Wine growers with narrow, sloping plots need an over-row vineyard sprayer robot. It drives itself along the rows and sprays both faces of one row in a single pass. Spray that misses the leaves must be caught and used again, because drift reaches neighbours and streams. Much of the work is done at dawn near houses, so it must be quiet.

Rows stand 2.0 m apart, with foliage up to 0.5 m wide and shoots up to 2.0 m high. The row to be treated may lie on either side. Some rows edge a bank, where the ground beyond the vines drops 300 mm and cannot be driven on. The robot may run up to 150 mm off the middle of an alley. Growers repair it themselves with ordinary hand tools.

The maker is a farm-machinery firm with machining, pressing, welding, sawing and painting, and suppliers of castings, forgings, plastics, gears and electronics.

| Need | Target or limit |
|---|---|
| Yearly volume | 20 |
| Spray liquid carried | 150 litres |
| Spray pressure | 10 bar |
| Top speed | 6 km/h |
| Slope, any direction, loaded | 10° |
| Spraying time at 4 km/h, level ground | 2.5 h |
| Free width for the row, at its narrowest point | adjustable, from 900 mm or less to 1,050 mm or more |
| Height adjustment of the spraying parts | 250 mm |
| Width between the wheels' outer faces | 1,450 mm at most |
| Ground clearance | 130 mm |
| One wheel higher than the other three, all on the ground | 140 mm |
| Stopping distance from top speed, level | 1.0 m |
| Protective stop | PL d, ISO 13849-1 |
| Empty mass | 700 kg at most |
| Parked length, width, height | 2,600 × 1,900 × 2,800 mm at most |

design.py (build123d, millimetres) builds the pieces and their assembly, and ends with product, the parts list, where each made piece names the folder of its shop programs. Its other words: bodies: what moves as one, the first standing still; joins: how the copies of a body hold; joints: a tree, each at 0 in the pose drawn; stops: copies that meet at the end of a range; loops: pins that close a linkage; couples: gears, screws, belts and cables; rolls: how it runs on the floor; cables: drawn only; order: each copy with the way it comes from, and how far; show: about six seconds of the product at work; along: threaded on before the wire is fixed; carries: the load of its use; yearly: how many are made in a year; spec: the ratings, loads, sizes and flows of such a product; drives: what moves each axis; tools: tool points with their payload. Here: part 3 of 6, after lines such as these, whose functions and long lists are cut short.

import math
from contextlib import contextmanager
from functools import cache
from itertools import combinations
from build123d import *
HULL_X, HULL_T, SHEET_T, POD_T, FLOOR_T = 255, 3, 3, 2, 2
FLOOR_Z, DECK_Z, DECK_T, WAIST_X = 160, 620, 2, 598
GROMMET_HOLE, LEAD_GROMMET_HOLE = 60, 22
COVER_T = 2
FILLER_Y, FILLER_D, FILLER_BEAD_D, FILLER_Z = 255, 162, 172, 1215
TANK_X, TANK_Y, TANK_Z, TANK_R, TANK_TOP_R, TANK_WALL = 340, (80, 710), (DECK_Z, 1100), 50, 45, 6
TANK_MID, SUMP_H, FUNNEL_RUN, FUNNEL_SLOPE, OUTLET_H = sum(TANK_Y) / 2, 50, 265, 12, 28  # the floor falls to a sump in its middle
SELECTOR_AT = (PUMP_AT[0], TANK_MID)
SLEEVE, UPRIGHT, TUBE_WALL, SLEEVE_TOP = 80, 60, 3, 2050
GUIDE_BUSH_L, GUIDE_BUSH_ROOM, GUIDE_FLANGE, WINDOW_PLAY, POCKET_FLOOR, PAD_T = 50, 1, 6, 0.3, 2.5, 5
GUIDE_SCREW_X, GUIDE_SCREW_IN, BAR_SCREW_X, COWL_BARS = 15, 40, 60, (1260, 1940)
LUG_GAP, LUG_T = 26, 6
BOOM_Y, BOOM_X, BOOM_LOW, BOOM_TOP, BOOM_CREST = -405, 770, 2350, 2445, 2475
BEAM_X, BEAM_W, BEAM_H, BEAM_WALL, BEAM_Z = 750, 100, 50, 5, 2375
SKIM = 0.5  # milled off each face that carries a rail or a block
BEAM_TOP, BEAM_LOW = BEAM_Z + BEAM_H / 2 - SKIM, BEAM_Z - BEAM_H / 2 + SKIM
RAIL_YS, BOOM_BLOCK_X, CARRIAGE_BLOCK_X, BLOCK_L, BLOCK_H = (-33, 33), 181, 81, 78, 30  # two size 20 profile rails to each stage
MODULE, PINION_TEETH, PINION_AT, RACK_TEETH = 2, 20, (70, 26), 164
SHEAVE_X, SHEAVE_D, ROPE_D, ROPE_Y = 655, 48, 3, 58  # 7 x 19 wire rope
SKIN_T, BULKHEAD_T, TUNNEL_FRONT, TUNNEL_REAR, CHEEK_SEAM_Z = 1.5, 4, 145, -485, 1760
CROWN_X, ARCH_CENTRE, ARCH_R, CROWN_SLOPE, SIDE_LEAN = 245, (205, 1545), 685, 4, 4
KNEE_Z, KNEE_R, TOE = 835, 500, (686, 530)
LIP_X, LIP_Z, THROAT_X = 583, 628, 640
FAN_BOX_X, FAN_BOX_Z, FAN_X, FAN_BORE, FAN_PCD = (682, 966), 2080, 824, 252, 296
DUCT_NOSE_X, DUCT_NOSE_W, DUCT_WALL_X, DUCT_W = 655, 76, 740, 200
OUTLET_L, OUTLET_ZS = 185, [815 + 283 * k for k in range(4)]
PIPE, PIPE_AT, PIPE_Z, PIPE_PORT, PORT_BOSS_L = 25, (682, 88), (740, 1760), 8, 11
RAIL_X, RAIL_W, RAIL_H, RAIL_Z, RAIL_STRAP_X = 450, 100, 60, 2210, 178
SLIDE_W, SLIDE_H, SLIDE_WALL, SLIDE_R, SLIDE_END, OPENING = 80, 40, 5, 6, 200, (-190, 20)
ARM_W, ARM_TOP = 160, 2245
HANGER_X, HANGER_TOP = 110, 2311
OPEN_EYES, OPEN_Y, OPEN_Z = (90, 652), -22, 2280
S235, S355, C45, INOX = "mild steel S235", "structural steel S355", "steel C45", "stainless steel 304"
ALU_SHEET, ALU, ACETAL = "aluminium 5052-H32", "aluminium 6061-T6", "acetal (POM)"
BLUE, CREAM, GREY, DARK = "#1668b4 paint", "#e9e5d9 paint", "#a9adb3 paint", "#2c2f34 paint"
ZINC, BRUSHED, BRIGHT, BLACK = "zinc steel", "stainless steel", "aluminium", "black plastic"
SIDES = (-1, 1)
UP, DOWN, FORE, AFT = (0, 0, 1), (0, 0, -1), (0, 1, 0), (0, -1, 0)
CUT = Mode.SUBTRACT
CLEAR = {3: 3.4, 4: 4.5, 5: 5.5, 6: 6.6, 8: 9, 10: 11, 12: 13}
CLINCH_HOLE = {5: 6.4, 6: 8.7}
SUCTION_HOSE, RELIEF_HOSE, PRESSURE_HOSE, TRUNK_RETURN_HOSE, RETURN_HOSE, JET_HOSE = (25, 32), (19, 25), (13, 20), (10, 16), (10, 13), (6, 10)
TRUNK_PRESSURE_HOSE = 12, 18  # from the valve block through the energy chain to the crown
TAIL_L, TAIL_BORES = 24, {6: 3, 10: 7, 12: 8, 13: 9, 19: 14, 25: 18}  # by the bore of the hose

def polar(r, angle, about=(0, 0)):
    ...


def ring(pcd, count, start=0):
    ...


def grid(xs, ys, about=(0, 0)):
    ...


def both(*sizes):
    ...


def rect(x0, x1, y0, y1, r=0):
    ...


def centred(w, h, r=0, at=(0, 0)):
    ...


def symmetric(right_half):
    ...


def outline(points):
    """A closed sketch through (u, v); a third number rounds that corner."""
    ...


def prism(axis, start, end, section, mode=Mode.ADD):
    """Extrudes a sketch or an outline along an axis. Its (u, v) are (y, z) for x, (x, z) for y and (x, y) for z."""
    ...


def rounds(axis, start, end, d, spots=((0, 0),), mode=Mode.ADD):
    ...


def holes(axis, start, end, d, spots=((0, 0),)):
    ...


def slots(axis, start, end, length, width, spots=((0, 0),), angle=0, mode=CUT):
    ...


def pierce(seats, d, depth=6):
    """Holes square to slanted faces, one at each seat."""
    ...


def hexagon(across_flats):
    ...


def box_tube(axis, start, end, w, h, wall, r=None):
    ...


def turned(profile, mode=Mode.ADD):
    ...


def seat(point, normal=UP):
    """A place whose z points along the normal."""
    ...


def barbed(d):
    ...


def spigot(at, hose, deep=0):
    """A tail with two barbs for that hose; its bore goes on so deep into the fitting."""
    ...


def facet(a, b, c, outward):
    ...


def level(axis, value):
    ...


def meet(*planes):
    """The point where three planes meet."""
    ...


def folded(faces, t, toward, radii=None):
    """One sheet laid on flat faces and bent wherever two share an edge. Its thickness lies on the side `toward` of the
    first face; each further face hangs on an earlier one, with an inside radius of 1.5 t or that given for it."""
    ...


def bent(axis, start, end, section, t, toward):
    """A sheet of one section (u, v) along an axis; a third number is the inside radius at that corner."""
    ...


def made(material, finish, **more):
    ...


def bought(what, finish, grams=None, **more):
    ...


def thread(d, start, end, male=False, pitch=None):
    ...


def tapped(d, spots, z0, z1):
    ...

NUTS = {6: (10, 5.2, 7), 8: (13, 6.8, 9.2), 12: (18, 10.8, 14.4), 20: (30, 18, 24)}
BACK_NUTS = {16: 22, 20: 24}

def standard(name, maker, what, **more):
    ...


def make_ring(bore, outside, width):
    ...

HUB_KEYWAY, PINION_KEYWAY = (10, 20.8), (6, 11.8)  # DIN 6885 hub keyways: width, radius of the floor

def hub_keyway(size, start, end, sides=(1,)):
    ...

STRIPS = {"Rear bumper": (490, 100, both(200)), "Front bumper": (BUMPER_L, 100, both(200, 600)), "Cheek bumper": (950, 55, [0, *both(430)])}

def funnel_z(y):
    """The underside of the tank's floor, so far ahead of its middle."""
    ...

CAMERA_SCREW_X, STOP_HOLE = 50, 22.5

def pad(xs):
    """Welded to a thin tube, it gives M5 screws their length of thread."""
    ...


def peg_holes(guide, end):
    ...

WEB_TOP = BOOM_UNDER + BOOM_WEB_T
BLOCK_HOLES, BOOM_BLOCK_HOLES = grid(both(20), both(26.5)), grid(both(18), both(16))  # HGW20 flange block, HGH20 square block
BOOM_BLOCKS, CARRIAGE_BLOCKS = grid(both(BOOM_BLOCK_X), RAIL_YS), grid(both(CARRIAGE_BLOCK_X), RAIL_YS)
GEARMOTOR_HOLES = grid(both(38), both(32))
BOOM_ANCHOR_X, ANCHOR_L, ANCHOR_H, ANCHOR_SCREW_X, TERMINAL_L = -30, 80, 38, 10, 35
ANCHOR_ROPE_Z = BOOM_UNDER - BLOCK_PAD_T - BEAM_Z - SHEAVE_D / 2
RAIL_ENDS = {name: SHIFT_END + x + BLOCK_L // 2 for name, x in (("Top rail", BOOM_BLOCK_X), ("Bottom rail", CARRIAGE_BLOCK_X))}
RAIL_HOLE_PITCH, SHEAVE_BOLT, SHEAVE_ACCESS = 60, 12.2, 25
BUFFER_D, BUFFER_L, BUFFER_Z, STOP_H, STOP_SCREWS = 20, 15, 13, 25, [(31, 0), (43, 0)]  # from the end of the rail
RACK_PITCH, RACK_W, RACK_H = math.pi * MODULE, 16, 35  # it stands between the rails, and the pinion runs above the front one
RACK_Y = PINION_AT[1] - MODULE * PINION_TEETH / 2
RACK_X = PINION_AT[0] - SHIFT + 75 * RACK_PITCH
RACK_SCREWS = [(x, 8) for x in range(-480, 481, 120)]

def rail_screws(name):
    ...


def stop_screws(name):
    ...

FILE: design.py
@made(S235, ZINC)
def make_beam():
    with BuildPart() as part:
        box_tube("x", -BEAM_X, BEAM_X, BEAM_W, BEAM_H, BEAM_WALL)
        for name, way in (("Top rail", 1), ("Bottom rail", -1)):
            prism("z", way * (BEAM_H / 2 - SKIM), way * BEAM_H, centred(2 * BEAM_X, BEAM_W), CUT)
            holes("z", 0, way * BEAM_H, 5, grid(rail_screws(name), RAIL_YS) + grid(stop_screws(name), RAIL_YS[:1]))
        holes("z", 0, BEAM_H, 5, [(RACK_X + x, RACK_Y - y) for x, y in RACK_SCREWS])
        holes("y", 0, BEAM_W, SHEAVE_BOLT, grid(both(SHEAVE_X), [0]))
        holes("y", -BEAM_W, 0, SHEAVE_ACCESS, grid(both(SHEAVE_X), [0]))
    return part.part


GEAR_BACKLASH = 0.2


@made(C45, "blackened steel")
def make_rack():  # pitch line on y = 0
    with BuildPart() as part:
        half_l, lean = RACK_TEETH * RACK_PITCH / 2, math.tan(math.radians(20))
        gap = RACK_PITCH / 4 + GEAR_BACKLASH / 2
        flank = [(gap + MODULE * lean, -MODULE), (gap - 1.25 * MODULE * lean, 1.25 * MODULE)]
        notch = [(-x, y) for x, y in flank] + flank[::-1]
        teeth = [((k + 0.5) * RACK_PITCH - half_l + x, y) for k in range(RACK_TEETH) for x, y in notch]
        prism("z", 0, RACK_H, [(-half_l, -MODULE), *teeth, (half_l, -MODULE), (half_l, RACK_W - MODULE), (-half_l, RACK_W - MODULE)])
        holes("z", 0, RACK_H, CLEAR[5], RACK_SCREWS)
    return part.part


PINION_W, PINION_L, PINION_BORE, PINION_SCREW_Z = 17, 29, 18, 23
PINION = [(PINION_BORE, 0, 0.5), (MODULE * (PINION_TEETH + 2), 0), (MODULE * (PINION_TEETH + 2), PINION_W), (32, PINION_W), (32, PINION_L, 0.5), (PINION_BORE, PINION_L, 0.5)]


@made("alloy steel 42CrMo4", "blackened steel")
def make_pinion():
    pitch_r = MODULE * PINION_TEETH / 2
    base_r, root_r = pitch_r * math.cos(math.radians(20)), pitch_r - 1.25 * MODULE

    def half_gap(r):
        involute = lambda at: math.tan(math.acos(base_r / at)) - math.acos(base_r / at)
        return math.degrees((RACK_PITCH / 4 + GEAR_BACKLASH / 2) / pitch_r + involute(r) - involute(pitch_r))

    radii = [base_r + (pitch_r + MODULE + 0.5 - base_r) * k / 5 for k in range(6)]
    with BuildSketch() as gap:
        with BuildLine():
            flanks = [Spline(*[polar(r, side * half_gap(r)) for r in radii]) for side in SIDES]
            Polyline(flanks[0] @ 0, *[polar(root_r, side * half_gap(base_r)) for side in SIDES], flanks[1] @ 0)
            Line(flanks[0] @ 1, flanks[1] @ 1)
        make_face()
    with BuildPart() as part:
        turned(PINION)
        with BuildSketch(), PolarLocations(0, PINION_TEETH):
            add(gap.sketch)
        extrude(amount=PINION_W, mode=CUT)
        hub_keyway(PINION_KEYWAY, 0, PINION_L)
        holes("y", 0, 20, 5, [(0, PINION_SCREW_Z)])
    return part.part


SHEAVE_RIM, ROPE_SEAT_R, ROPE_FLANK = 54, 1.6, 22.5  # round groove to ISO 16625
SHEAVE = [(16.1, -5, 0.5), (SHEAVE_RIM, -5, 0.5), (SHEAVE_RIM, 5, 0.5), (16.1, 5, 0.5)]
SHEAVE_HUB = [(SHEAVE_BOLT, 0), (26, 0, 0.5), (26, 2.8), (16, 2.8), (16, 13.2, 0.4), (SHEAVE_BOLT, 13.2)]


@made("phosphor bronze", "bronze")
def make_sheave():
    apex = (SHEAVE_D - ROPE_D) / 2 + ROPE_SEAT_R * (1 - 1 / math.sin(math.radians(ROPE_FLANK)))
    groove = [(apex, 0, ROPE_SEAT_R), *[polar(10, angle, (apex, 0)) for angle in both(ROPE_FLANK)]]
    with BuildPart() as part:
        turned(SHEAVE)
        revolve((Plane.XZ * outline(groove)).faces(), Axis.Z, mode=CUT)
    return part.part


@made("stainless steel 303", BRUSHED)
def make_sheave_hub():
    with BuildPart() as part:
        turned(SHEAVE_HUB)
    return part.part


@made(S235, ZINC)
def make_rope_anchor():  # the ropes are tensioned by screwing their terminals into its ends
    with BuildPart() as part:
        prism("x", *both(ANCHOR_L / 2), rect(-6, 6, 0, ANCHOR_H))
        holes("z", 0, ANCHOR_H, CLEAR[6], [(x, 0) for x in both(ANCHOR_SCREW_X)])
        for side in SIDES:
            holes("x", side * ANCHOR_L / 2, side * (ANCHOR_L / 2 - 22), 6, [(0, ANCHOR_ROPE_Z)])
    return part.part


@made(S235, ZINC)
def make_stop_block():  # carries a buffer at each end of a rail
    with BuildPart() as part:
        prism("x", BUFFER_L, BUFFER_L + 35, rect(-10, 10, 0, STOP_H))
        holes("z", 0, STOP_H, CLEAR[5], STOP_SCREWS)
        holes("x", BUFFER_L, BUFFER_L + 10, 6, [(0, BUFFER_Z)])
    return part.part


CARRIAGE_TOP = BEAM_LOW - BLOCK_H
CROWN_BOX_X, CROWN_BOX_Z, CROWN_BOX_SCREWS = 140, 2293, [(-10, 2), (48, 2)]
MANIFOLD_SCREWS = [(x, 2214) for x in both(38)]
HANGER_SCREWS = [(0, RAIL_Z + dz) for dz in (-7, 18)]


@made(INOX, BRUSHED)
def make_carriage_plate():
    with BuildPart() as part:
        plate = "z", 0, CARRIAGE_TOP - HANGER_TOP
        prism(*plate, centred(2 * HANGER_X, 136, 5))
        holes(*plate, 5, [(u + x, v + y) for u, v in CARRIAGE_BLOCKS for x, y in BLOCK_HOLES])
        holes(*plate, 6, [(x, ROPE_Y) for x in both(ANCHOR_SCREW_X)])
    return part.part


@made(INOX, BRUSHED)
def make_hanger():
    with BuildPart() as part:
        plate = "y", 0, SHEET_T
        prism(*plate, symmetric([(0, 2190, 40), (172, 2232, 6), (HANGER_X, HANGER_TOP)]))
        holes(*plate, 12.3, [(x, OPEN_Z) for x in both(OPEN_EYES[0])])
        holes(*plate, 6, HANGER_SCREWS)
        holes(*plate, 5, MANIFOLD_SCREWS)
    return part.part


@made(INOX, BRUSHED)
def make_crown_rail():
    with BuildPart() as part:
        box_tube("x", -RAIL_X, RAIL_X, RAIL_W, RAIL_H, TUBE_WALL)
        holes("z", -RAIL_H, 0, CLEAR[5], grid(both(RAIL_X - GUIDE_SCREW_IN), both(GUIDE_SCREW_X)))
        holes("z", -RAIL_H, 0, 12)
        holes("y", -RAIL_W, 0, 6, [(x, z - RAIL_Z) for x, z in HANGER_SCREWS])
        holes("y", 0, RAIL_W, 5, [(x, z - RAIL_Z) for x, z in MANIFOLD_SCREWS])
    return part.part


@made(INOX, BRUSHED)
def make_rail_strap():
    with BuildPart() as part:
        prism("y", -COVER_T, 0, centred(12, RAIL_H - 4 * TUBE_WALL, 1))
    return part.part


# ================================================================ energy chain from the mast head to the carriage
LOOP_AT, CHAIN_R, CHAIN_RISE = (-235, -211, 2263), 100, 5.5  # centre of its bend, and the slope of its lower run
CHAIN_W, CHAIN_H, CHAIN_SIDE, CHAIN_FLOOR, BEND_LINKS = 78, 34, 5, 4, 7
CHAIN_END_L, CHAIN_SCREWS, CHAIN_HEAD_X = 40, grid([0], both(GUIDE_SCREW_X)), -135
CHAIN_BAYS, SEPARATOR_L, SEPARATOR_T = {"control": 13.5, "fans": 8, "pressure": 22, "return": 20}, 10, 1.5  # clear widths, from the rear
FAN_CORES = {"fan plus": 6, "fan minus": -8}  # outside and inside the pitch line, with a shelf between them
TROUGH_X, TROUGH_W, TROUGH_SCREW_XS = (330, 1060), CHAIN_W + 6, (920, 1020)  # along the lower run
TROUGH_FLOOR, TROUGH_BACK, CHAIN_TAIL_X = -CHAIN_R - CHAIN_H / 2, -TROUGH_W / 2 - COVER_T, TROUGH_X[1] - CHAIN_END_L / 2
STUB_X, STUB_Z, STUB_END = 120, 2263, LOOP_AT[1] + TROUGH_BACK - PAD_T - BOOM_Y  # on the front hanger: left for the trough, right for the crown box
CHAIN = f"energy chain 26 x 68 inside, R{CHAIN_R}, 31 links of 46, each with three separators and a shelf, with two end brackets"


def chain_lane(bay):
    """The middle of a bay, from the middle of the chain."""
    before = list(CHAIN_BAYS.values())[:list(CHAIN_BAYS).index(bay)]
    return CHAIN_SIDE - CHAIN_W / 2 + sum(before) + len(before) * SEPARATOR_T + CHAIN_BAYS[bay] / 2


def bend_pivots():
    """The pins of the bend and of one straight link at each end, from the lower run to the upper."""
    pins = [polar(CHAIN_R, 270 - k * (180 + CHAIN_RISE) / BEND_LINKS) for k in range(BEND_LINKS + 1)]
    pitch = math.dist(*pins[:2])
    return [polar(pitch, 0, pins[0]), *pins, polar(pitch, -CHAIN_RISE, pins[-1])]


@bought(CHAIN, BLACK, 360, material="PA6-GF30")
def make_chain_bend():  # the links in the bend are drawn as one piece, and the straight runs as their side bands
    pins = bend_pivots()
    links = [Location(((a[0] + b[0]) / 2, (a[1] + b[1]) / 2, 0), math.degrees(math.atan2(b[1] - a[1], b[0] - a[0]))) for a, b in zip(pins, pins[1:])]
    with BuildSketch() as sides:
        with Locations(*links):
            Rectangle(math.dist(*pins[:2]) - 10, CHAIN_H)
        with Locations(*pins):
            Circle(CHAIN_H / 2 - 1)
            Circle(4, mode=CUT)
    with BuildSketch() as bars, Locations(*links), GridLocations(1, CHAIN_H - 3, 1, 2):
        Rectangle(18, 3)
    with BuildSketch() as separators, Locations(*links):
        Rectangle(SEPARATOR_L, CHAIN_H)
    with BuildSketch() as shelves, Locations(*links):
        Rectangle(SEPARATOR_L, SEPARATOR_T)
    with BuildPart() as part:
        for side in SIDES:
            prism("y", side * CHAIN_W / 2, side * (CHAIN_W / 2 - CHAIN_SIDE), sides.sketch)
        prism("y", *both(CHAIN_W / 2 - CHAIN_SIDE), bars.sketch)
        for bay in list(CHAIN_BAYS)[:-1]:
            wall = chain_lane(bay) + CHAIN_BAYS[bay] / 2
            prism("y", wall, wall + SEPARATOR_T, separators.sketch)
        prism("y", *[chain_lane("fans") + y for y in both(CHAIN_BAYS["fans"] / 2)], shelves.sketch)
    return part.part


@bought(CHAIN, BLACK, 35, material="PA6-GF30")
def make_chain_end():
    with BuildPart() as part:
        prism("y", *both(CHAIN_W / 2), symmetric([(CHAIN_END_L / 2, 0), (CHAIN_END_L / 2, CHAIN_H, 14)]))
        prism("z", CHAIN_FLOOR, CHAIN_H, centred(CHAIN_END_L, CHAIN_W - 2 * CHAIN_SIDE), CUT)
        holes("z", 0, CHAIN_FLOOR, CLEAR[5], CHAIN_SCREWS)
    return part.part


@made(S235, ZINC)
def make_chain_pad():
    return pad(both(GUIDE_SCREW_X))


@made(ALU_SHEET, DARK)
def make_chain_trough():  # carries the lower run, which stands out beyond it on the back stops of its links
    with BuildPart() as part:
        y, top, spots = TROUGH_W / 2, TROUGH_FLOOR + CHAIN_H, grid(TROUGH_SCREW_XS, [-CHAIN_R])
        bent("x", *TROUGH_X, [(-y, top), (-y, TROUGH_FLOOR), (y, TROUGH_FLOOR), (y, top)], COVER_T, AFT)
        holes("y", TROUGH_BACK, 0, CLEAR[5], spots)
        holes("y", 0, -TROUGH_BACK, 11, spots)
        holes("z", TROUGH_FLOOR - COVER_T, TROUGH_FLOOR, CLINCH_HOLE[5], [(CHAIN_TAIL_X, y) for _, y in CHAIN_SCREWS])
    return part.part


@made(INOX, BRUSHED)
def make_trough_plate():
    with BuildPart() as part:
        plate = "y", TROUGH_BACK - PAD_T, TROUGH_BACK
        prism(*plate, rect(TROUGH_SCREW_XS[0] - 12, TROUGH_X[1] + 10, -CHAIN_R - 17, -CHAIN_R + 15, 3))
        holes(*plate, 5, grid(TROUGH_SCREW_XS, [-CHAIN_R]))
    return part.part


@made(INOX, BRUSHED)
def make_box_plate():
    with BuildPart() as part:
        plate = "y", STUB_END, STUB_END + PAD_T
        prism(*plate, rect(STUB_X - 18, CROWN_BOX_X + 60, STUB_Z - 17, CROWN_BOX_Z + 10, 3))
        holes(*plate, 5, [(CROWN_BOX_X + x, CROWN_BOX_Z - y) for x, y in CROWN_BOX_SCREWS])
    return part.part


@made(INOX, BRUSHED)
def make_trough_stub():
    with BuildPart() as part:
        ends = RAIL_W / 2 + SHEET_T, STUB_END
        box_tube("y", *ends, PIPE, PIPE, TUBE_WALL)
        holes("z", -PIPE, 0, 4, [(0, sum(ends) / 2)])
    return part.part


# ================================================================ tunnel halves: aluminium TIG weldments under clear powder
def on_arch(angle, out=0):
    return polar(ARCH_R + out, angle, ARCH_CENTRE)


def arch_z(x, out=0):
    return ARCH_CENTRE[1] + math.sqrt((ARCH_R + out) ** 2 - (x - ARCH_CENTRE[0]) ** 2)


def sector(first, last):
    return [ARCH_CENTRE, on_arch(first, 300), on_arch(last, 300)]


ARCH_HALF_TURN = (90 - CROWN_SLOPE + SIDE_LEAN) / 2
ARCH_CORNER = polar(ARCH_R / math.cos(math.radians(ARCH_HALF_TURN)), ARCH_HALF_TURN - SIDE_LEAN, ARCH_CENTRE)
CROWN = (CROWN_X, ARCH_CORNER[1] + (ARCH_CORNER[0] - CROWN_X) * math.tan(math.radians(CROWN_SLOPE)))
KNEE = (ARCH_CORNER[0] - (ARCH_CORNER[1] - KNEE_Z) * math.tan(math.radians(SIDE_LEAN)), KNEE_Z)
SKIN_SECTION = [CROWN, (*ARCH_CORNER, ARCH_R), (*KNEE, KNEE_R), TOE]
FAN_BOX_FOOT = on_arch(3, SKIN_T)
BULKHEAD_X = FAN_BOX_X[0] - BULKHEAD_T
ARM_FLOOR = [(CROWN_X, 2165), (BULKHEAD_X, 2110)]
ARM_WEB_X = RAIL_X + GUIDE_FLANGE - OPENING[0] + 5  # just beyond the crown rail's end when the tunnel is shut
OUTLET_SCREW_Z, OUTLET_W = 83, 56  # the four mouths have three quarters of the fan's area
BRACKET_ZS, BRACKET_SCREW_Z = (PIPE_Z[0] - SHEET_T, PIPE_Z[1]), 22
PIPE_SCREWS = [(PIPE_AT[0], z + BRACKET_SCREW_Z) for z in BRACKET_ZS]
EJECTOR_AT, EJECTOR_SCREWS, EJECTOR_DRIVE_Z, SUCTION_Z = (607, 115), grid(both(17), (22, 49, 76)), 100, 12
STRAINER_AT, TRAY_DRAIN = (665, (TUNNEL_FRONT + TUNNEL_REAR) / 2), (605, 70)  # mid-tray, the strainer stays covered on 16 degrees
STOP_BRACKET_AT = (890, -TUNNEL_FRONT, 2070)
CHEEK_BUMPER_AT, SPLITTER_AT = (750, 1260), (648, 1800)  # on the front cheek
CHEEK_BUMPER_SCREWS = grid([0], STRIPS["Cheek bumper"][2], CHEEK_BUMPER_AT)
# What crosses from the carriage to a half lies above the skin, in a loop that rolls by half the opening stroke, and goes in through
# an elbow. Each line: the elbow's angle on the arch, its y and its thread, and the loop's radius
CROWN_LINES = {"Return elbow": (72, 93, 16, 60), "Pressure elbow": (69.5, 110.5, 16, 72), "Elbow gland": (67, 131, 20, 84)}
ELBOW_RISE, ELBOW_ROOT, ELBOW_NECK, GLAND_REACH, THREAD_PLAY, HARNESS_D = 20, 12, 10, 30, 0.5, 13


def elbow_seat(name, front=1):
    """On the skin's outside: z out of it, x along it and away from the crown."""
    angle, y, *_ = CROWN_LINES[name]
    x, z = on_arch(angle, SKIN_T)
    return Pos(x, front * y, z) * Rot(0, 90 - angle, 0)


def skin(front):
    """front: 1 if the fan end lies toward +y, -1 for the mirrored half."""
    with BuildPart() as part:
        bent("y", front * TUNNEL_REAR, front * TUNNEL_FRONT, SKIN_SECTION, SKIN_T, UP)
        prism("y", -ARM_W / 2 - 0.2, ARM_W / 2 + 0.2, sector(57, 95), CUT)  # for the arm
        prism("y", 5 - DUCT_W / 2, DUCT_W / 2 - 5, sector(8, 38), CUT)  # from the fan box to the duct
        for name, (_, _, neck, _) in CROWN_LINES.items():
            pierce([elbow_seat(name, front)], neck + THREAD_PLAY)
    return part.part


@made(ALU_SHEET, BRIGHT)
def make_right_skin():
    return skin(1)


@made(ALU_SHEET, BRIGHT)
def make_left_skin():
    return skin(-1)


CHEEK_EDGE = [(LIP_X, LIP_Z), (THROAT_X, 765, 300), (THROAT_X, 2000, 530), (CROWN_X, 2112, 4)]
BEAD_D = 5


def cheek(low, high, front=False):
    with BuildPart() as part:
        plate = "y", -SKIN_T / 2, SKIN_T / 2
        prism(*plate, [*SKIN_SECTION, (LIP_X, TOE[1], 2.5), *CHEEK_EDGE])
        if front:
            holes(*plate, CLEAR[5], PIPE_SCREWS)
            holes(*plate, CLINCH_HOLE[5], CHEEK_BUMPER_SCREWS)
            holes(*plate, STOP_HOLE, [SPLITTER_AT])
        prism(*plate, rect(0, FAN_BOX_X[1], low, high), Mode.INTERSECT)
    return part.part


@made(ALU_SHEET, BRIGHT)
def make_cheek():
    return cheek(0, CHEEK_SEAM_Z)


@made(ALU_SHEET, BRIGHT)
def make_cheek_top():  # butt-welded on, so that the blanks nest
    return cheek(CHEEK_SEAM_Z, ARM_TOP)


@made(ALU_SHEET, BRIGHT)
def make_front_cheek():
    return cheek(0, CHEEK_SEAM_Z, front=True)


@made(ALU_SHEET, BRIGHT)
def make_front_cheek_top():
    return cheek(CHEEK_SEAM_Z, ARM_TOP, front=True)


def bead_path():
    """Start, heading, the three straights, and radius and angle of the two bends between them."""
    corners = [Vector(p[:2]) for p in CHEEK_EDGE]
    corners[0] += (corners[1] - corners[0]).normalized() * BEAD_D
    runs = [b - a for a, b in zip(corners, corners[1:])]
    bends = [(p[2], a.get_angle(b)) for p, a, b in zip(CHEEK_EDGE[1:], runs, runs[1:])]
    taken = [0, *[r * math.tan(math.radians(angle / 2)) for r, angle in bends], 0]
    heading = runs[0].normalized()
    return (corners[0] + Vector(UP).cross(heading) * BEAD_D / 2, heading, [run.length - a - b for run, a, b in zip(runs, taken, taken[1:])],
            [(r - BEAD_D / 2, angle) for r, angle in bends])


@made(ALU_SHEET, BRIGHT)
def make_cheek_bead():  # a wire along the edge that faces vines and hands
    point, heading, straights, bends = bead_path()
    with BuildPart() as part:
        with BuildSketch(Plane(point, z_dir=heading)):
            Circle(BEAD_D / 2)
        with BuildLine():
            end = Line(point, point + heading * straights[0])
            for length, bend in zip(straights[1:], bends):
                arc = JernArc(end @ 1, end % 1, *bend)
                end = Line(arc @ 1, arc @ 1 + (arc % 1) * length)
        sweep()
    return part.part


# x, z and slant of the plates that lead the return hose and the valve leads down the front cheek
LINE_GUIDES, GUIDE_EYE_X, GUIDE_EYE_Y = [(540, 2082, 50), (687, 1860, 0), (687, 1240, 0)], 27, 126


@made(ALU_SHEET, BRIGHT)
def make_line_guide():
    with BuildPart() as part:
        prism("z", -COVER_T, 0, centred(90, 2 * (TUNNEL_FRONT - SKIN_T - GUIDE_EYE_Y), 4))
        holes("z", -COVER_T, 0, LEAD_GROMMET_HOLE, grid(both(GUIDE_EYE_X), [0]))
    return part.part


RIB_SEATS = [(36, 0), (-SIDE_LEAN, 10), (-SIDE_LEAN, 480)]  # angle on the arch, and distance on down the straight side


@made(ALU_SHEET, BRIGHT)
def make_shell_rib():  # braces the rear cheek against the skin
    with BuildPart() as part:
        prism("z", -COVER_T / 2, COVER_T / 2, [(-12, 0), (-160, 0), (-160, 12, 4), (-12, 160, 4), (0, 160), (0, 12)])
    return part.part


def foot_tray(front):
    with BuildPart() as part:
        bent("y", front * TUNNEL_REAR, front * TUNNEL_FRONT, [TOE, (LIP_X, TOE[1]), (LIP_X, LIP_Z)], SKIN_T, DOWN)
        for d, (x, y) in ((CLEAR[6], STRAINER_AT), (16, TRAY_DRAIN)):
            holes("z", TOE[1] - SKIN_T, TOE[1], d, [(x, front * y)])
        holes("x", LIP_X - SKIN_T, LIP_X, CLEAR[4], [(front * EJECTOR_AT[1] + y, TOE[1] + z) for y, z in EJECTOR_SCREWS])
    return part.part


@made(ALU_SHEET, BRIGHT)
def make_right_foot():
    return foot_tray(1)


@made(ALU_SHEET, BRIGHT)
def make_left_foot():
    return foot_tray(-1)

DUCT_LOW = TOE[1] + (DUCT_WALL_X - TOE[0]) * (KNEE[1] - TOE[1]) / (KNEE[0] - TOE[0]) + SKIN_T


@made(ALU_SHEET, BRIGHT)
def make_duct_wall():
    with BuildPart() as part:
        plate = "y", -SKIN_T / 2, SKIN_T / 2
        prism(*plate, [*SKIN_SECTION, (CROWN_X, TOE[1])])
        prism(*plate, rect(0, DUCT_WALL_X, 0, ARM_TOP), CUT)
    return part.part


@made(ALU_SHEET, BRIGHT)
def make_duct_floor():
    with BuildPart() as part:
        plate = "z", DUCT_LOW - SKIN_T, DUCT_LOW
        prism(*plate, [(x, y, *r) for y, x, *r in symmetric([(DUCT_NOSE_W / 2 + SKIN_T, DUCT_NOSE_X - SKIN_T, 2), (DUCT_W / 2 + SKIN_T, DUCT_WALL_X)])])
        holes(*plate, 5, [(DUCT_WALL_X - 8, 0)])  # drain
    return part.part


@made(ALU_SHEET, BRIGHT)
def make_duct():
    def corner(side, share, top=True):
        x = DUCT_NOSE_X + (DUCT_WALL_X - DUCT_NOSE_X) * share
        return x, side * (DUCT_NOSE_W + (DUCT_W - DUCT_NOSE_W) * share) / 2, arch_z(x) if top else DUCT_LOW

    with BuildPart() as part:
        slants = [[corner(side, 0, False), *[corner(side, k / 4) for k in range(5)], corner(side, 1, False)] for side in SIDES]
        folded([slants[0][:2] + slants[1][1::-1], *slants], SKIN_T, (-1, 0, 0))
        nose_wall = "x", DUCT_NOSE_X - SKIN_T, DUCT_NOSE_X
        for z in OUTLET_ZS:
            prism(*nose_wall, centred(OUTLET_W, 140, 5, (0, z)), CUT)
        holes(*nose_wall, CLINCH_HOLE[5], [(0, z + dz) for z in OUTLET_ZS for dz in both(OUTLET_SCREW_Z)])
    return part.part


@made(ALU_SHEET, BRIGHT)
def make_fan_box():
    with BuildPart() as part:
        bent("y", -TUNNEL_FRONT, TUNNEL_FRONT, [(FAN_BOX_X[0], FAN_BOX_Z), (FAN_BOX_X[1], FAN_BOX_Z), FAN_BOX_FOOT], SKIN_T, UP)
        holes("z", FAN_BOX_Z, FAN_BOX_Z + SKIN_T, FAN_BORE, [(FAN_X, 0)])
        holes("z", FAN_BOX_Z, FAN_BOX_Z + SKIN_T, CLINCH_HOLE[5], [(FAN_X + x, y) for x, y in ring(FAN_PCD, 4, 45)])
    return part.part


@made(ALU_SHEET, BRIGHT)
def make_fan_box_side():
    with BuildPart() as part:
        plate = "y", -SKIN_T / 2, SKIN_T / 2
        prism(*plate, [(FAN_BOX_X[0], FAN_BOX_Z), (FAN_BOX_X[1], FAN_BOX_Z, 2.5), FAN_BOX_FOOT, (FAN_BOX_X[0], FAN_BOX_FOOT[1])])
        holes(*plate, 2 * (ARCH_R + SKIN_T), [ARCH_CENTRE])
        prism(*plate, centred(40, 40, at=FAN_BOX_FOOT), CUT)
    return part.part


@made(ALU_SHEET, BRIGHT)
def make_arm_bulkhead():
    with BuildPart() as part:
        low = arch_z(BULKHEAD_X, SKIN_T)
        prism("x", 0, BULKHEAD_T, symmetric([(TUNNEL_FRONT, low), (TUNNEL_FRONT, FAN_BOX_Z + 8), (ARM_W / 2 + 6, ARM_TOP + 5, 10), (55, OPEN_Z + 22, 10)]))
    return part.part


@made(ALU_SHEET, BRIGHT)
def make_arm():
    with BuildPart() as part:
        inside = ARM_W / 2 - COVER_T
        edge = {side: [(x, side * inside, z) for x, z in ARM_FLOOR] for side in SIDES}
        walls = [[*edge[side], (BULKHEAD_X, side * inside, ARM_TOP), (CROWN_X, side * inside, ARM_TOP)] for side in SIDES]
        folded([edge[-1] + edge[1][::-1], *walls], COVER_T, DOWN)
        floor = facet(*edge[1], edge[-1][0], UP)
        pierce([seat(meet(floor, level("x", RAIL_X - GUIDE_SCREW_IN), level("y", 0)), floor.z_dir)], 56)  # for the driver
        pierce([seat(meet(floor, level("x", BULKHEAD_X - 10), level("y", y)), floor.z_dir) for y in both(55)], 8)  # drains
    return part.part


@made(ALU_SHEET, BRIGHT)
def make_arm_web():  # with the bulkhead it holds the slide tube in two places, and leads its moment edgewise into the arm's walls
    with BuildPart() as part:
        (x0, z0), (x1, z1) = ARM_FLOOR
        plate, half, floor = ("x", 0, BULKHEAD_T), ARM_W / 2 - COVER_T, z0 + (z1 - z0) * (ARM_WEB_X - x0) / (x1 - x0)
        prism(*plate, symmetric([(half - 10, floor), (half, floor + 10), (half, ARM_TOP)]))
        prism(*plate, centred(SLIDE_W + 0.2, SLIDE_H + 0.2, SLIDE_R, (0, RAIL_Z)), CUT)
    return part.part


@made(ALU, BRIGHT)
def make_slide_tube():
    with BuildPart() as part:
        box_tube("x", SLIDE_END, BULKHEAD_X, SLIDE_W, SLIDE_H, SLIDE_WALL, SLIDE_R)
        peg_holes("Crown", Plane.YZ.offset(SLIDE_END).location)
    return part.part


@made(ALU_SHEET, BRIGHT)
def make_arm_lug():  # its foot leads the actuator's thrust down into the slide tube
    with BuildPart() as part:
        back, foot = BULKHEAD_X - OPEN_EYES[1], RAIL_Z + SLIDE_H / 2 - OPEN_Z
        web, top = ARM_WEB_X + BULKHEAD_T - OPEN_EYES[1], ARM_TOP - OPEN_Z
        prism("y", -LUG_T / 2, LUG_T / 2, [(back, 20), (-18, 20, 16), (-18, -16, 10), (web - BULKHEAD_T, top), (web, top), (web, foot), (back, foot)])
        holes("y", -LUG_T / 2, LUG_T / 2, 12.3)
    return part.part


@made(INOX, BRUSHED)
def make_spray_pipe():
    with BuildPart() as part:
        box_tube("z", *PIPE_Z, PIPE, PIPE, TUBE_WALL)
        holes("x", -PIPE, 0, PIPE_PORT, [(0, z) for z in OUTLET_ZS])
    return part.part


@made(INOX, BRUSHED)
def make_pipe_bracket():  # closes the pipe's end, and is screwed to the front cheek
    with BuildPart() as part:
        reach = TUNNEL_FRONT - SKIN_T - PIPE_AT[1]
        bent("x", -14, 14, [(-14, 0), (reach, 0), (reach, BRACKET_SCREW_Z + 12)], SHEET_T, UP)
        holes("z", 0, SHEET_T, PIPE_PORT)
        holes("y", reach - SHEET_T, reach, CLINCH_HOLE[5], [(0, BRACKET_SCREW_Z)])
    return part.part


@made(INOX, BRUSHED, threads=[thread(10, (0, 0, PORT_BOSS_L), (0, 0, 0), pitch=1)])
def make_port_boss():  # ISO 9974 port M10 x 1
    return make_ring(10, 18, PORT_BOSS_L)


@made(ALU_SHEET, BRIGHT)
def make_stop_bracket():
    with BuildPart() as part:
        bent("z", -32, 32, [(-60, 0), (0, 0), (0, -60), (-60, -60)], COVER_T, AFT)
        holes("x", -COVER_T, 0, STOP_HOLE, [(-30, 0)])
    return part.part


@made("PA12", BLACK)
def make_air_outlet():
    with BuildPart() as part:
        prism("z", 0, 3, centred(OUTLET_W + 14, OUTLET_L, 6))
        with BuildSketch(Plane.XY.offset(3)):
            RectangleRounded(OUTLET_W + 10, 152, 8)
        with BuildSketch(Plane.XY.offset(34)):
            RectangleRounded(OUTLET_W + 6, 152, 8)
        loft()
        with BuildSketch(Plane.XY):
            RectangleRounded(OUTLET_W + 4, 146, 5)
        with BuildSketch(Plane.XY.offset(34)):
            RectangleRounded(OUTLET_W, 146, 5)
        loft(mode=CUT)
        for y in (-37, 0, 37):  # guide vanes
            prism("y", y - 1, y + 1, symmetric([(OUTLET_W / 2 + 3, 4), (OUTLET_W / 2 + 1.5, 34)]))
        for x in both(11):  # guards beside the screws
            for side in SIDES:
                prism("z", 3, 34, rect(x - 1, x + 1, *sorted((side * 72, side * OUTLET_L / 2))))
        holes("z", 0, 3, CLEAR[5], [(0, y) for y in both(OUTLET_SCREW_Z)])
    return part.part


# ================================================================ bought units on the boom and the tunnel
PROFILE_RAIL = symmetric([(10, 0), (10, 7), (7, 10), (7, 11), (10, 14), (10, 17.5)])
GEARMOTOR = "self-locking worm gear motor 24 V 150 W, 70 Nm at 7 rpm, with encoder and rotary limit switches"
FAN = "brushless fan motor 48 V 600 W, 3600 rpm, with axial impeller 250, shroud, guard and driver, IP68"
FAN_H = 135


def profile_rail(name):
    with BuildPart() as part:
        prism("x", *both(RAIL_ENDS[name]), PROFILE_RAIL)
        spots = [(x, 0) for x in rail_screws(name)]
        holes("z", 0, 18, 6, spots)
        holes("z", 9, 18, 9.5, spots)
    return part.part


@bought("profile rail HGR20 x 1400, coated", "steel", 3090)
def make_top_rail():
    return profile_rail("Top rail")


@bought("profile rail HGR20 x 1200, coated", "steel", 2650)
def make_bottom_rail():
    return profile_rail("Bottom rail")


def block_body(width):
    """z = 0 is the rail's foot."""
    prism("x", -BLOCK_L / 2, BLOCK_L / 2, rect(-22, 22, 4.6, BLOCK_H - 1))
    prism("x", -25, 25, rect(-width / 2, width / 2, BLOCK_H - 10, BLOCK_H))
    prism("x", -BLOCK_L / 2, BLOCK_L / 2, [(y + math.copysign(0.05, y), z + 0.05 * (z > 15)) for y, z in PROFILE_RAIL], CUT)


@bought("sealed flange block HGW20CC", "steel", 400)
def make_rail_block():
    with BuildPart() as part:
        block_body(63)
        holes("z", BLOCK_H - 10, BLOCK_H, 5.3, BLOCK_HOLES)
    return part.part


@bought("sealed square block HGH20CA", "steel", 300, threads=tapped(5, BOOM_BLOCK_HOLES, BLOCK_H, BLOCK_H - 6))
def make_boom_block():
    with BuildPart() as part:
        block_body(44)
        holes("z", BLOCK_H - 7, BLOCK_H, 5, BOOM_BLOCK_HOLES)
    return part.part


@bought("rubber stop buffer 20 x 15 with stud M6", "black rubber", 12, threads=[thread(6, (0, 0, 0), (0, 0, -6), True)])
def make_stop_buffer():
    with BuildPart() as part:
        turned([(0, -6), (6, -6), (6, 0), (BUFFER_D, 0), (BUFFER_D, BUFFER_L, 1), (0, BUFFER_L)])
    return part.part


@bought(f"swaged swivel terminal M6 for {ROPE_D} mm wire rope, with jam nut", BRUSHED, 16, threads=[thread(6, (0, 0, 0), (0, 0, -13), True)])
def make_rope_terminal():
    with BuildPart() as part:
        turned([(0, -13), (6, -13), (6, 10), (6.3, 10), (6.3, TERMINAL_L, 1), (0, TERMINAL_L)])
        prism("z", 0, 3.2, hexagon(10))
        prism("z", 10, 15, hexagon(8))
    return part.part


@bought(GEARMOTOR, "aluminium", 4200)
def make_shift_motor():
    with BuildPart() as part:
        prism("z", 0, 78, rect(-52, 52, -72, 48, 14))
        rounds("x", -190, -52, 68, [(-36, 38)])
        rounds("x", -215, -190, 44, [(-36, 38)])
        holes("z", 0, 58, CLEAR[6], GEARMOTOR_HOLES)
        holes("z", 58, 78, 11, GEARMOTOR_HOLES)
        turned([(0, 0), (25.1, 0), (25.1, 24), (72, 24), (72, 52), (25.1, 52), (25.1, 70), (0, 70)], CUT)
    return part.part


PINION_Z = BEAM_TOP + 19


@bought(GEARMOTOR, "steel", 800)
def make_shift_motor_shaft():
    with BuildPart() as part:
        tip = PINION_Z - WEB_TOP
        turned([(0, tip), (PINION_BORE - 0.03, tip, 0.8), (PINION_BORE - 0.03, -1), (25, -1), (25, 24.1), (70, 24.1), (70, 51.9), (25, 51.9), (25, 69), (0, 69)])
        slots("x", 5.5, 11.5, 25, 5.97, [(0, tip + PINION_L / 2)], 90, Mode.ADD)
    return part.part


@bought("LED warning lamp 24 V 3 W, teardrop, M8 stud", "#232a8c plastic", 120, threads=[thread(8, (0, 0, 0), (0, 0, -14), True)])
def make_boom_lamp():
    with BuildPart() as part:
        prism("z", 0, 22, symmetric([(41, -14, 27), (0, 84, 10)]))
        fillet(part.edges().group_by(Axis.Z)[-1], 8)
        rounds("z", -14, 0, 8)
    return part.part


@bought("LED warning lamp 24 V 3 W, teardrop, M8 stud", "#ffa040 plastic", 15)
def make_boom_lamp_lens():
    with BuildPart() as part:
        prism("z", 22, 32, symmetric([(21, -2, 13), (0, 52, 7)]))
        fillet(part.edges().group_by(Axis.Z)[-1], 6)
    return part.part


@bought(FAN, BLACK, 2100)
def make_fan_housing():
    with BuildPart() as part:
        turned([(FAN_BORE, 0), (270, 0), (270, 5), (258, 5), (258, 92), (280, 100), (280, 110), (268, 112), (268, FAN_H, 3), (260, FAN_H), (FAN_BORE, 100)])
        with BuildSketch(), PolarLocations(FAN_PCD / 2 - 6, 4, 45):
            SlotOverall(30, 18)
        extrude(amount=5)
        holes("z", 0, 5, CLEAR[5], ring(FAN_PCD, 4, 45))
        turned([(12.1, 78), (104, 78), (104, FAN_H, 4), (0, FAN_H), (0, 121), (60.4, 121), (60.4, 89.9), (12.1, 89.9)])
        with BuildSketch(Plane.XY.offset(FAN_H - 8)):  # finger guard
            for r in range(122, 55, -11):
                Circle(r + 1.25)
                Circle(r - 1.25, mode=CUT)
            with PolarLocations(91, 6):
                Rectangle(82, 6)
        extrude(amount=4)
        prism("z", FAN_H, FAN_H + 10, centred(30, 24, 4))
    return part.part


@bought(FAN, "dark grey plastic", 700)
def make_fan_impeller():
    with BuildPart() as part:
        turned([(0, 30), (100, 30, 8), (100, 76), (12, 76), (12, 90), (60, 90), (60, 120.9), (0, 120.9)])
        with PolarLocations(84, 7), Locations(Pos(0, 0, 56) * Rot(32, 0, 0)):
            Box(76, 50, 3)
    return part.part


NOZZLE = "pulsed nozzle valve 24 V 7 W with anti-drip seat and ceramic hollow-cone tip, M10 x 1"
PIPE_THREAD = [thread(10, (0, 0, 0), (0, 0, -10), True, 1)]  # each with its captive sealing ring


@bought(NOZZLE, BLACK, 110, threads=PIPE_THREAD)
def make_nozzle_valve():
    with BuildPart() as part:
        turned([(0, -10), (10, -10), (10, 6), (26, 6), (26, 34, 1.5), (0, 34)])
        prism("z", 0, 6, hexagon(19))
        holes("z", -10, 34, 5)
    return part.part


@bought(NOZZLE, "#f06a1e plastic", 8)
def make_nozzle_cap():
    with BuildPart() as part:
        turned([(5, 34), (22, 34), (22, 46, 2), (11, 46), (9, 52), (1.5, 52), (5, 46)])
    return part.part


TAIL_ROOT = Pos(0, 0, 6)


def hose_tail(hose, bore):
    with BuildPart() as part:
        rounds("z", -10, 0, 10)
        prism("z", 0, TAIL_ROOT.position.Z, hexagon(17))
        spigot(TAIL_ROOT, hose)
        holes("z", -10, TAIL_L, bore)
    return part.part


@bought("hose tail 13, M10 x 1", BRUSHED, 25, material="stainless steel 316", threads=PIPE_THREAD)
def make_hose_tail():
    return hose_tail(PRESSURE_HOSE, 7)


@bought("hose tail 6, M10 x 1", BRUSHED, 16, material="stainless steel 316", threads=PIPE_THREAD)
def make_ejector_tail():
    return hose_tail(JET_HOSE, 3)


ELBOW_TAILS = seat((ELBOW_ROOT, 0, ELBOW_RISE), (1, 0, 0)), seat((0, 0, -ELBOW_NECK), DOWN) * Rot(0, 0, 90)


def neck_thread(d):
    return [thread(d, (0, 0, 0), (0, 0, -ELBOW_NECK), True, 1.5)]


def bulkhead_elbow(hose):
    with BuildPart() as part:
        turned([(0, -ELBOW_NECK), (16, -ELBOW_NECK), (16, 4), (18, 4), (18, ELBOW_RISE + 10, 2), (0, ELBOW_RISE + 10)])
        prism("z", 0, 4, hexagon(22))
        rounds("x", 0, ELBOW_ROOT, 15, [(0, ELBOW_RISE)])
        for at, deep in zip(ELBOW_TAILS, (ELBOW_ROOT, ELBOW_NECK)):
            spigot(at, hose, deep)
        holes("z", -1, ELBOW_RISE + 6, 10)
    return part.part


@bought("bulkhead hose elbow 13, M16 x 1.5, 20 bar, with sealing ring", BLACK, 18, material="PP-GF30", threads=neck_thread(16))
def make_pressure_elbow():
    return bulkhead_elbow(PRESSURE_HOSE)


@bought("bulkhead hose elbow 10, M16 x 1.5, with sealing ring", BLACK, 15, material="PP-GF30", threads=neck_thread(16))
def make_return_elbow():
    return bulkhead_elbow(RETURN_HOSE)


@bought("elbow cable gland M20 x 1.5, IP68, for 7 to 13 mm", BLACK, 22, threads=neck_thread(20))
def make_elbow_gland():
    with BuildPart() as part:
        turned([(0, -ELBOW_NECK), (20, -ELBOW_NECK), (20, ELBOW_RISE + 11, 2), (0, ELBOW_RISE + 11)])
        prism("z", 0, 4, hexagon(24))
        rounds("x", 0, GLAND_REACH, 18, [(0, ELBOW_RISE)])
        holes("x", 0, GLAND_REACH, HARNESS_D, [(0, ELBOW_RISE)])
        holes("z", -ELBOW_NECK, ELBOW_RISE + 8, 15)
    return part.part


@bought("thin hexagon nut M12, ISO 4035", BRUSHED, 9, threads=[thread(12, (0, 0, 0), (0, 0, 6))])
def make_thin_nut():
    with BuildPart() as part:
        prism("z", 0, 6, hexagon(NUTS[12][0]))
        holes("z", 0, 6, 12)
    return part.part


def make_back_nut(d):
    with BuildPart() as part:
        prism("z", 0, 5, hexagon(BACK_NUTS[d]))
        holes("z", 0, 5, d)
    return part.part


def back_nut(d):
    return standard(f"Back nut M{d}", lambda: make_back_nut(d), f"gland lock nut M{d} x 1.5", finish=BLACK, material="PA6", threads=[thread(d, (0, 0, 0), (0, 0, 5), pitch=1.5)])


@bought("rubber drain plug 16 with pull tab", "#b08a4a rubber", 6, material="rubber EPDM")
def make_drain_plug():
    with BuildPart() as part:
        turned([(0, -SKIN_T - 3), (15, -SKIN_T - 3), (18, -SKIN_T), (16, -SKIN_T), (16, 0), (24, 0), (24, 3, 1), (0, 3)])
        prism("y", -2, 2, symmetric([(9, 3), (9, 16, 5)]))
    return part.part


STRAINER_TAIL = seat((0, 19, SUCTION_Z), FORE) * Rot(0, 0, 180)
EJECTOR_IN, EJECTOR_JET, EJECTOR_OUT = seat((6, 0, SUCTION_Z), (1, 0, 0)), seat((16, 0, EJECTOR_DRIVE_Z), (1, 0, 0)), Pos(0, 0, 135)
EJECTOR_THROAT = 3.5  # from it the diffuser opens out to the end of the outlet's tail


@bought("flat suction strainer with hose tail 10 and sealed M6 stud", "#1f6fe0 plastic", 25, material="PP", threads=[thread(6, (0, 0, 0), (0, 0, -11), True)])
def make_return_strainer():
    with BuildPart() as part:
        turned([(0, -11), (6, -11), (6, 0), (38, 0), (38, 22, 3), (0, 22)])
        spigot(STRAINER_TAIL, RETURN_HOSE, 10)
        holes("z", 1, 18, 32)
        slots("x", -19, 19, 20, 2, [(0, 2.5)])
    return part.part


@bought("jet pump with non-return valve: 2 L/min at 10 bar lifts 4 L/min by 10 m", "#1f6fe0 plastic", 190, material="PP",
        threads=[thread(4, (LIP_X - EJECTOR_AT[0], *p), (LIP_X - EJECTOR_AT[0] + 10, *p)) for p in EJECTOR_SCREWS])
def make_return_ejector():  # one to each tray, driven from the foot of its spray pipe
    with BuildPart() as part:
        lip = LIP_X - EJECTOR_AT[0]
        top = EJECTOR_OUT.position.Z
        prism("z", 4, 86, rect(lip, EJECTOR_IN.position.X, -25, 25, 3))
        turned([(0, 30), (32, 30), (32, top, 3), (0, top)])
        spigot(EJECTOR_IN, RETURN_HOSE, EJECTOR_IN.position.X)
        spigot(EJECTOR_JET, JET_HOSE, EJECTOR_JET.position.X)
        add(EJECTOR_OUT * barbed(RETURN_HOSE[0]))
        bore, throat = TAIL_BORES[RETURN_HOSE[0]], EJECTOR_DRIVE_Z + 5
        turned([(0, SUCTION_Z - 4), (bore, SUCTION_Z - 4), (bore, throat - 2), (EJECTOR_THROAT, throat), (EJECTOR_THROAT, throat + 14), (bore, top + TAIL_L),
                (0, top + TAIL_L)], CUT)
        holes("x", lip, lip + 10, 4, EJECTOR_SCREWS)
    return part.part


@bought("ultrasonic canopy sensor M12 x 1, 24 V 1 W", "nickel", 25, threads=[thread(12, (0, 0, 0), (0, 0, -7), True, 1)])
def make_canopy_sensor():
    with BuildPart() as part:
        turned([(0, -7), (12, -7), (12, 16), (18, 16), (18, 42, 2), (0, 42)])
        prism("z", 0, 4, hexagon(17))
    return part.part


MANIFOLD_X, MANIFOLD_Y = 14, (69, 108)
# Each tee: its trunk hose and the z where that comes in, the y of its riser, and the hose and z of its two branches
MANIFOLD_TEES = {"Pressure elbow": (TRUNK_PRESSURE_HOSE, 2230, 97, PRESSURE_HOSE, 2317), "Return elbow": (TRUNK_RETURN_HOSE, 2198, 78, RETURN_HOSE, 2295)}


def manifold_tail(line, side=0):
    """The trunk's tail, or that of the branch to one side."""
    _, low, y, _, high = MANIFOLD_TEES[line]
    return seat((side * MANIFOLD_X, y, high), (side, 0, 0)) if side else seat((0, MANIFOLD_Y[1], low), FORE)


@bought("twin hose tee 13-12-13 and 10, barbed, 20 bar, on a mounting foot", BLACK, 170, material="PP")
def make_crown_manifold():
    with BuildPart() as part:
        face = RAIL_W / 2 + SHEET_T
        prism("y", face, face + 4, rect(-45, 45, 2205, 2245, 4))
        holes("y", face, face + 4, CLEAR[5], MANIFOLD_SCREWS)
        prism("y", face + 4, MANIFOLD_Y[0], rect(-MANIFOLD_X, MANIFOLD_X, 2205, 2245))
        prism("y", *MANIFOLD_Y, rect(-MANIFOLD_X, MANIFOLD_X, 2184, 2331, 4))
        for line, (trunk, low, y, branch, high) in MANIFOLD_TEES.items():
            spigot(manifold_tail(line), trunk, MANIFOLD_Y[1] - y)
            for side in SIDES:
                spigot(manifold_tail(line, side), branch, MANIFOLD_X - 1)
            holes("z", low - 6, high + 6, 11, [(0, y)])
    return part.part


STOP_BUTTON = "emergency stop button 22 mm, two normally closed contacts 24 V 3 A, IP67"


@bought(STOP_BUTTON, "#e8c51c plastic", 45, threads=[thread(22, (0, 0, 0), (0, 0, -14), True, 1)])
def make_stop_switch():
    with BuildPart() as part:
        turned([(0, -30), (19, -30), (19, -14), (22, -14), (22, 0), (38, 0), (34, 22, 2), (0, 22)])
    return part.part


@bought(STOP_BUTTON, "#d01f26 plastic", 15)
def make_stop_mushroom():
    with BuildPart() as part:
        turned([(0, 22), (26, 22), (30, 30), (46, 32), (46, 42, 2), (26, 46), (0, 47)])
    return part.part


@bought("panel nut M22 x 1", BLACK, 4, threads=[thread(22, (0, 0, 0), (0, 0, 6), pitch=1)])
def make_panel_nut():
    with BuildPart() as part:
        prism("z", 0, 6, hexagon(27))
        holes("z", 0, 6, 22)
    return part.part


# The lid carries no cable. Trunks and harnesses come into a bay 70 long beside the board, which has 70 of room above it
CROWN_BOX, CROWN_BOX_WALL, BOARD_POST = (220, 86, 85), 3, 11
CROWN_LID_Z = CROWN_BOX[2] + 1.4
VALVE_BOARD, VALVE_BOARD_AT, TERMINALS_AT = (128, 50), (29, -8), (52, 28.5)
VALVE_BOARD_HOLES, TERMINAL_HOLES, CROWN_LID_SCREWS = grid(both(59), both(20)), grid(both(39), [0]), grid((-105, 0, 105), both(38))
BOARD_SCREWS, TERMINAL_SCREWS = ([(at[0] + x, at[1] + y) for x, y in spots] for at, spots in ((VALVE_BOARD_AT, VALVE_BOARD_HOLES), (TERMINALS_AT, TERMINAL_HOLES)))
CROWN_PORTS = {name: seat((side * CROWN_BOX[0] / 2, y, z), (side, 0, 0)) * Rot(0, 0, 30)
               for name, side, y, z in (("control", -1, -17.5, 60), ("fans", -1, 17.5, 60), ("carriage", 1, 10, 50))}
HARNESS_PORTS = {side: seat((-80, -18 * side, 0), DOWN) * Rot(0, 0, 90 - 90 * side) for side in SIDES}


@made("PA12", BLACK)
def make_crown_box():
    with BuildPart() as part:
        length, high, deep = CROWN_BOX
        prism("z", 0, deep, centred(length, high, 4))
        prism("z", CROWN_BOX_WALL, deep, centred(length - 2 * CROWN_BOX_WALL, high - 2 * CROWN_BOX_WALL, 2), CUT)
        rounds("z", 0, deep, 7.6, CROWN_LID_SCREWS)
        rounds("z", 0, BOARD_POST, 7, BOARD_SCREWS + TERMINAL_SCREWS)
        rounds("z", deep, CROWN_LID_Z, 5, CROWN_LID_SCREWS)  # the lid stops on these
        holes("z", CROWN_LID_Z - 10, CROWN_LID_Z, 2.3, CROWN_LID_SCREWS)
        holes("z", 2, BOARD_POST, 2.3, BOARD_SCREWS + TERMINAL_SCREWS)
        holes("z", 0, CROWN_BOX_WALL, CLEAR[5], CROWN_BOX_SCREWS)
        pierce(CROWN_PORTS.values(), 25 + THREAD_PLAY, 4)
        pierce(HARNESS_PORTS.values(), 20 + THREAD_PLAY, 4)
    return part.part


@made("PA12", BLACK)
def make_crown_lid():
    with BuildPart() as part:
        prism("z", 0, CROWN_BOX_WALL, centred(*CROWN_BOX[:2], 4))
        for inset, mode in ((22, Mode.ADD), (27, CUT)):  # a rib keeps it flat on the gasket
            prism("z", -6, 0, centred(*[size - inset for size in CROWN_BOX[:2]], 4), mode)
        holes("z", 0, CROWN_BOX_WALL, CLEAR[3], CROWN_LID_SCREWS)
    return part.part


@bought("spring-clamp terminal strip with bridges: 4 poles of 41 A, 6 mm2, and 12 of 17 A, 1.5 mm2", "#a9adb3 plastic", 70)
def make_terminal_strip():
    with BuildPart() as part:
        prism("z", 0, 2, centred(86, 19, 2))
        prism("z", 2, 26, centred(68, 19))
        holes("z", 0, 2, 3.2, TERMINAL_HOLES)
        holes("z", 18, 26, 3, grid(range(-30, 31, 4), both(5)))
    return part.part


@made("foam", "black rubber")
def make_crown_gasket():  # closed cells, squeezed by 30%
    with BuildPart() as part:
        length, high, _ = CROWN_BOX
        prism("z", -1, 1, centred(length, high, 4))
        prism("z", -1, 1, centred(length - 2 * CROWN_BOX_WALL, high - 2 * CROWN_BOX_WALL, 2), CUT)
        rounds("z", -1, 1, 9.4, CROWN_LID_SCREWS)
        holes("z", -1, 1, 5.2, CROWN_LID_SCREWS)
    return part.part


@bought("cable gland M25 x 1.5, IP68, with inserts for one cable of 9 to 17 mm or for two or three thin ones", BLACK, 20, threads=[thread(25, (0, 0, 0), (0, 0, -9), True, 1.5)])
def make_crown_gland():
    with BuildPart() as part:
        turned([(0, -9), (25, -9), (25, 8), (29, 8), (29, 22, 4), (0, 22)])
        prism("z", 0, 5, hexagon(29))
        holes("z", -9, 22, 18)
    return part.part


@bought("gland lock nut M25 x 1.5", BLACK, 4, threads=[thread(25, (0, 0, 0), (0, 0, 5), pitch=1.5)])
def make_gland_nut():
    with BuildPart() as part:
        prism("z", 0, 5, hexagon(30))
        holes("z", 0, 5, 25)
    return part.part


@made("FR4", "green plastic")
def make_valve_board():
    with BuildPart() as part:
        prism("z", 0, 1.6, centred(*VALVE_BOARD))
        holes("z", 0, 1.6, 3.2, VALVE_BOARD_HOLES)
    return part.part


# ================================================================ tank and liquid side
SUMP_X, SUMP_R, OUTLET_BORE, TANK_FOOT_R = TANK_X - FUNNEL_RUN, 20, 20, 11
OUTLET_SEAT, OUTLET_TAIL = seat((SUMP_X, TANK_MID, DECK_Z + OUTLET_H), (1, 0, 0)), Pos(0, 0, 14)
TANK_PORTS = {"Tank fitting": (-170, 600, TANK_Z[1]), "Return fitting": (-198, 440, TANK_Z[1]), "Level sensor": (150, 520, TANK_Z[1])}
TANK_SEATS = {name: Pos(*port) * Rot(0, 0, turn) for (name, port), turn in zip(TANK_PORTS.items(), (180, -90, 0))}
FILLER_BORE, PORT_BORE = 150, 25  # ISO 9357 filling hole
BEAD_Z, ELBOW_Z, LANCE_L = (-22, -14), 30, 375
TANK_TAIL = seat((20, 0, ELBOW_Z), (1, 0, 0))
SELECTOR_W, DRAIN_REACH = 56, WAIST_X - 13 - SELECTOR_AT[0]
VALVE_TANK, VALVE_PUMP, VALVE_RINSE = (Rot(0, 0, turn) * seat((SELECTOR_W / 2, 0, OUTLET_H), (1, 0, 0)) for turn in (180, -90, 90))
PUMP_IN, PUMP_OUT = seat((0, 105, OUTLET_H), FORE) * Rot(0, 0, 180), Pos(0, 75, 122)
BLOCK_IN, BLOCK_OUT, BLOCK_RELIEF = Pos(16, 82, 70), Pos(-14, 82, 70), seat((-10, 100, 40), FORE) * Rot(0, 0, 180)

def tank_form(wall):
    """The tank's shape, drawn in by `wall`."""
    top, neck, bead = TANK_Z[1] - wall, FILLER_D / 2 - wall, FILLER_BEAD_D / 2 - wall
    low, high = (FILLER_Z + z + wall * math.tan(math.atan2(bead - neck, BEAD_Z[1] - BEAD_Z[0]) / 2) for z in BEAD_Z)
    filler = outline([(0, top - 10), (neck + 30, top - 10), (neck + 30, top), (neck, top, 12 + wall), (neck, low, 6 + wall), (bead, high, 10 - wall),
                      (bead, FILLER_Z - wall, 10 - wall), (0, FILLER_Z - wall)])
    rise = wall * math.tan(math.radians(90 - FUNNEL_SLOPE) / 2)
    foot, throat, rim = TANK_Z[0] + wall, TANK_Z[0] + SUMP_H + rise, funnel_z(TANK_Y[1] - TANK_MID) + rise
    sump, walls = (outline(rect(inset - TANK_X, TANK_X - inset, TANK_Y[0] + inset, TANK_Y[1] - inset, r - wall))
                   for inset, r in ((wall + FUNNEL_RUN, SUMP_R), (wall, TANK_R)))
    with BuildPart() as body:
        prism("z", rim, top, walls)
        fillet(body.edges().group_by(Axis.Z)[-1], TANK_TOP_R - wall)
        loft([Plane.XY.offset(throat) * sump, Plane.XY.offset(rim) * walls], ruled=True)
        prism("z", foot, throat, sump)
        for z, r in ((rim, 14 - wall), (throat, 6 + wall), (foot, TANK_FOOT_R - wall)):
            fillet(body.edges().filter_by_position(Axis.Z, z - 0.01, z + 0.01), r)
        revolve((Plane.XZ.offset(-FILLER_Y) * filler).faces(), Axis((0, FILLER_Y, 0), UP))
    return body.part


@made("HDPE", "#f1efe4 plastic")
def make_tank():
    with BuildPart() as part:
        add(tank_form(0))
        add(tank_form(TANK_WALL), mode=CUT)
        holes("z", FILLER_Z - TANK_WALL, FILLER_Z, FILLER_BORE, [(0, FILLER_Y)])
        holes("x", SUMP_X - TANK_WALL, SUMP_X, OUTLET_BORE, [(TANK_MID, DECK_Z + OUTLET_H)])
        holes("z", TANK_Z[1] - TANK_WALL, TANK_Z[1], PORT_BORE, [p[:2] for p in TANK_PORTS.values()])
    return part.part


@bought("vented tank lid 150 with seal", "#d9dde2 plastic", 220, material="PP")
def make_tank_lid():
    with BuildPart() as part:
        turned([(0, 0), (142, 0), (142, -5), (FILLER_BORE - 1, -5, 1), (FILLER_BORE - 1, 0), (FILLER_BEAD_D, 0), (FILLER_BEAD_D, 4), (FILLER_D, 12), (FILLER_D, 16), (0, 22)])
    return part.part


@bought("lever clamp band 172, strip 0.8", BRUSHED, 100, material=INOX, flexible=True)
def make_lid_clamp():  # hooks under the neck's bead, and draws the lid down
    with BuildPart() as part:
        inside = [(FILLER_D + 2.5, BEAD_Z[0] + 2), (FILLER_BEAD_D, BEAD_Z[1]), (FILLER_BEAD_D, 4), (FILLER_D + 2.5, 10)]
        turned(inside + [(d + 1.6, z) for d, z in reversed(inside)])
        prism("z", -10, 2, rect(-35, 35, FILLER_BEAD_D / 2 + 0.5, FILLER_BEAD_D / 2 + 5, 2))
    return part.part


def tank_elbow(hose, depth):
    """A spin-weld flange with a hose tail along x, and a pipe that reaches down into the tank."""
    turned([(0, -depth), (PORT_BORE - 1, -depth), (PORT_BORE - 1, 0), (50, 0), (50, 6), (32, 6), (32, ELBOW_Z + 16, 3), (0, ELBOW_Z + 16)])
    rounds("x", 0, TANK_TAIL.position.X, hose[0] + 3, [(0, ELBOW_Z)])
    spigot(TANK_TAIL, hose, TANK_TAIL.position.X)
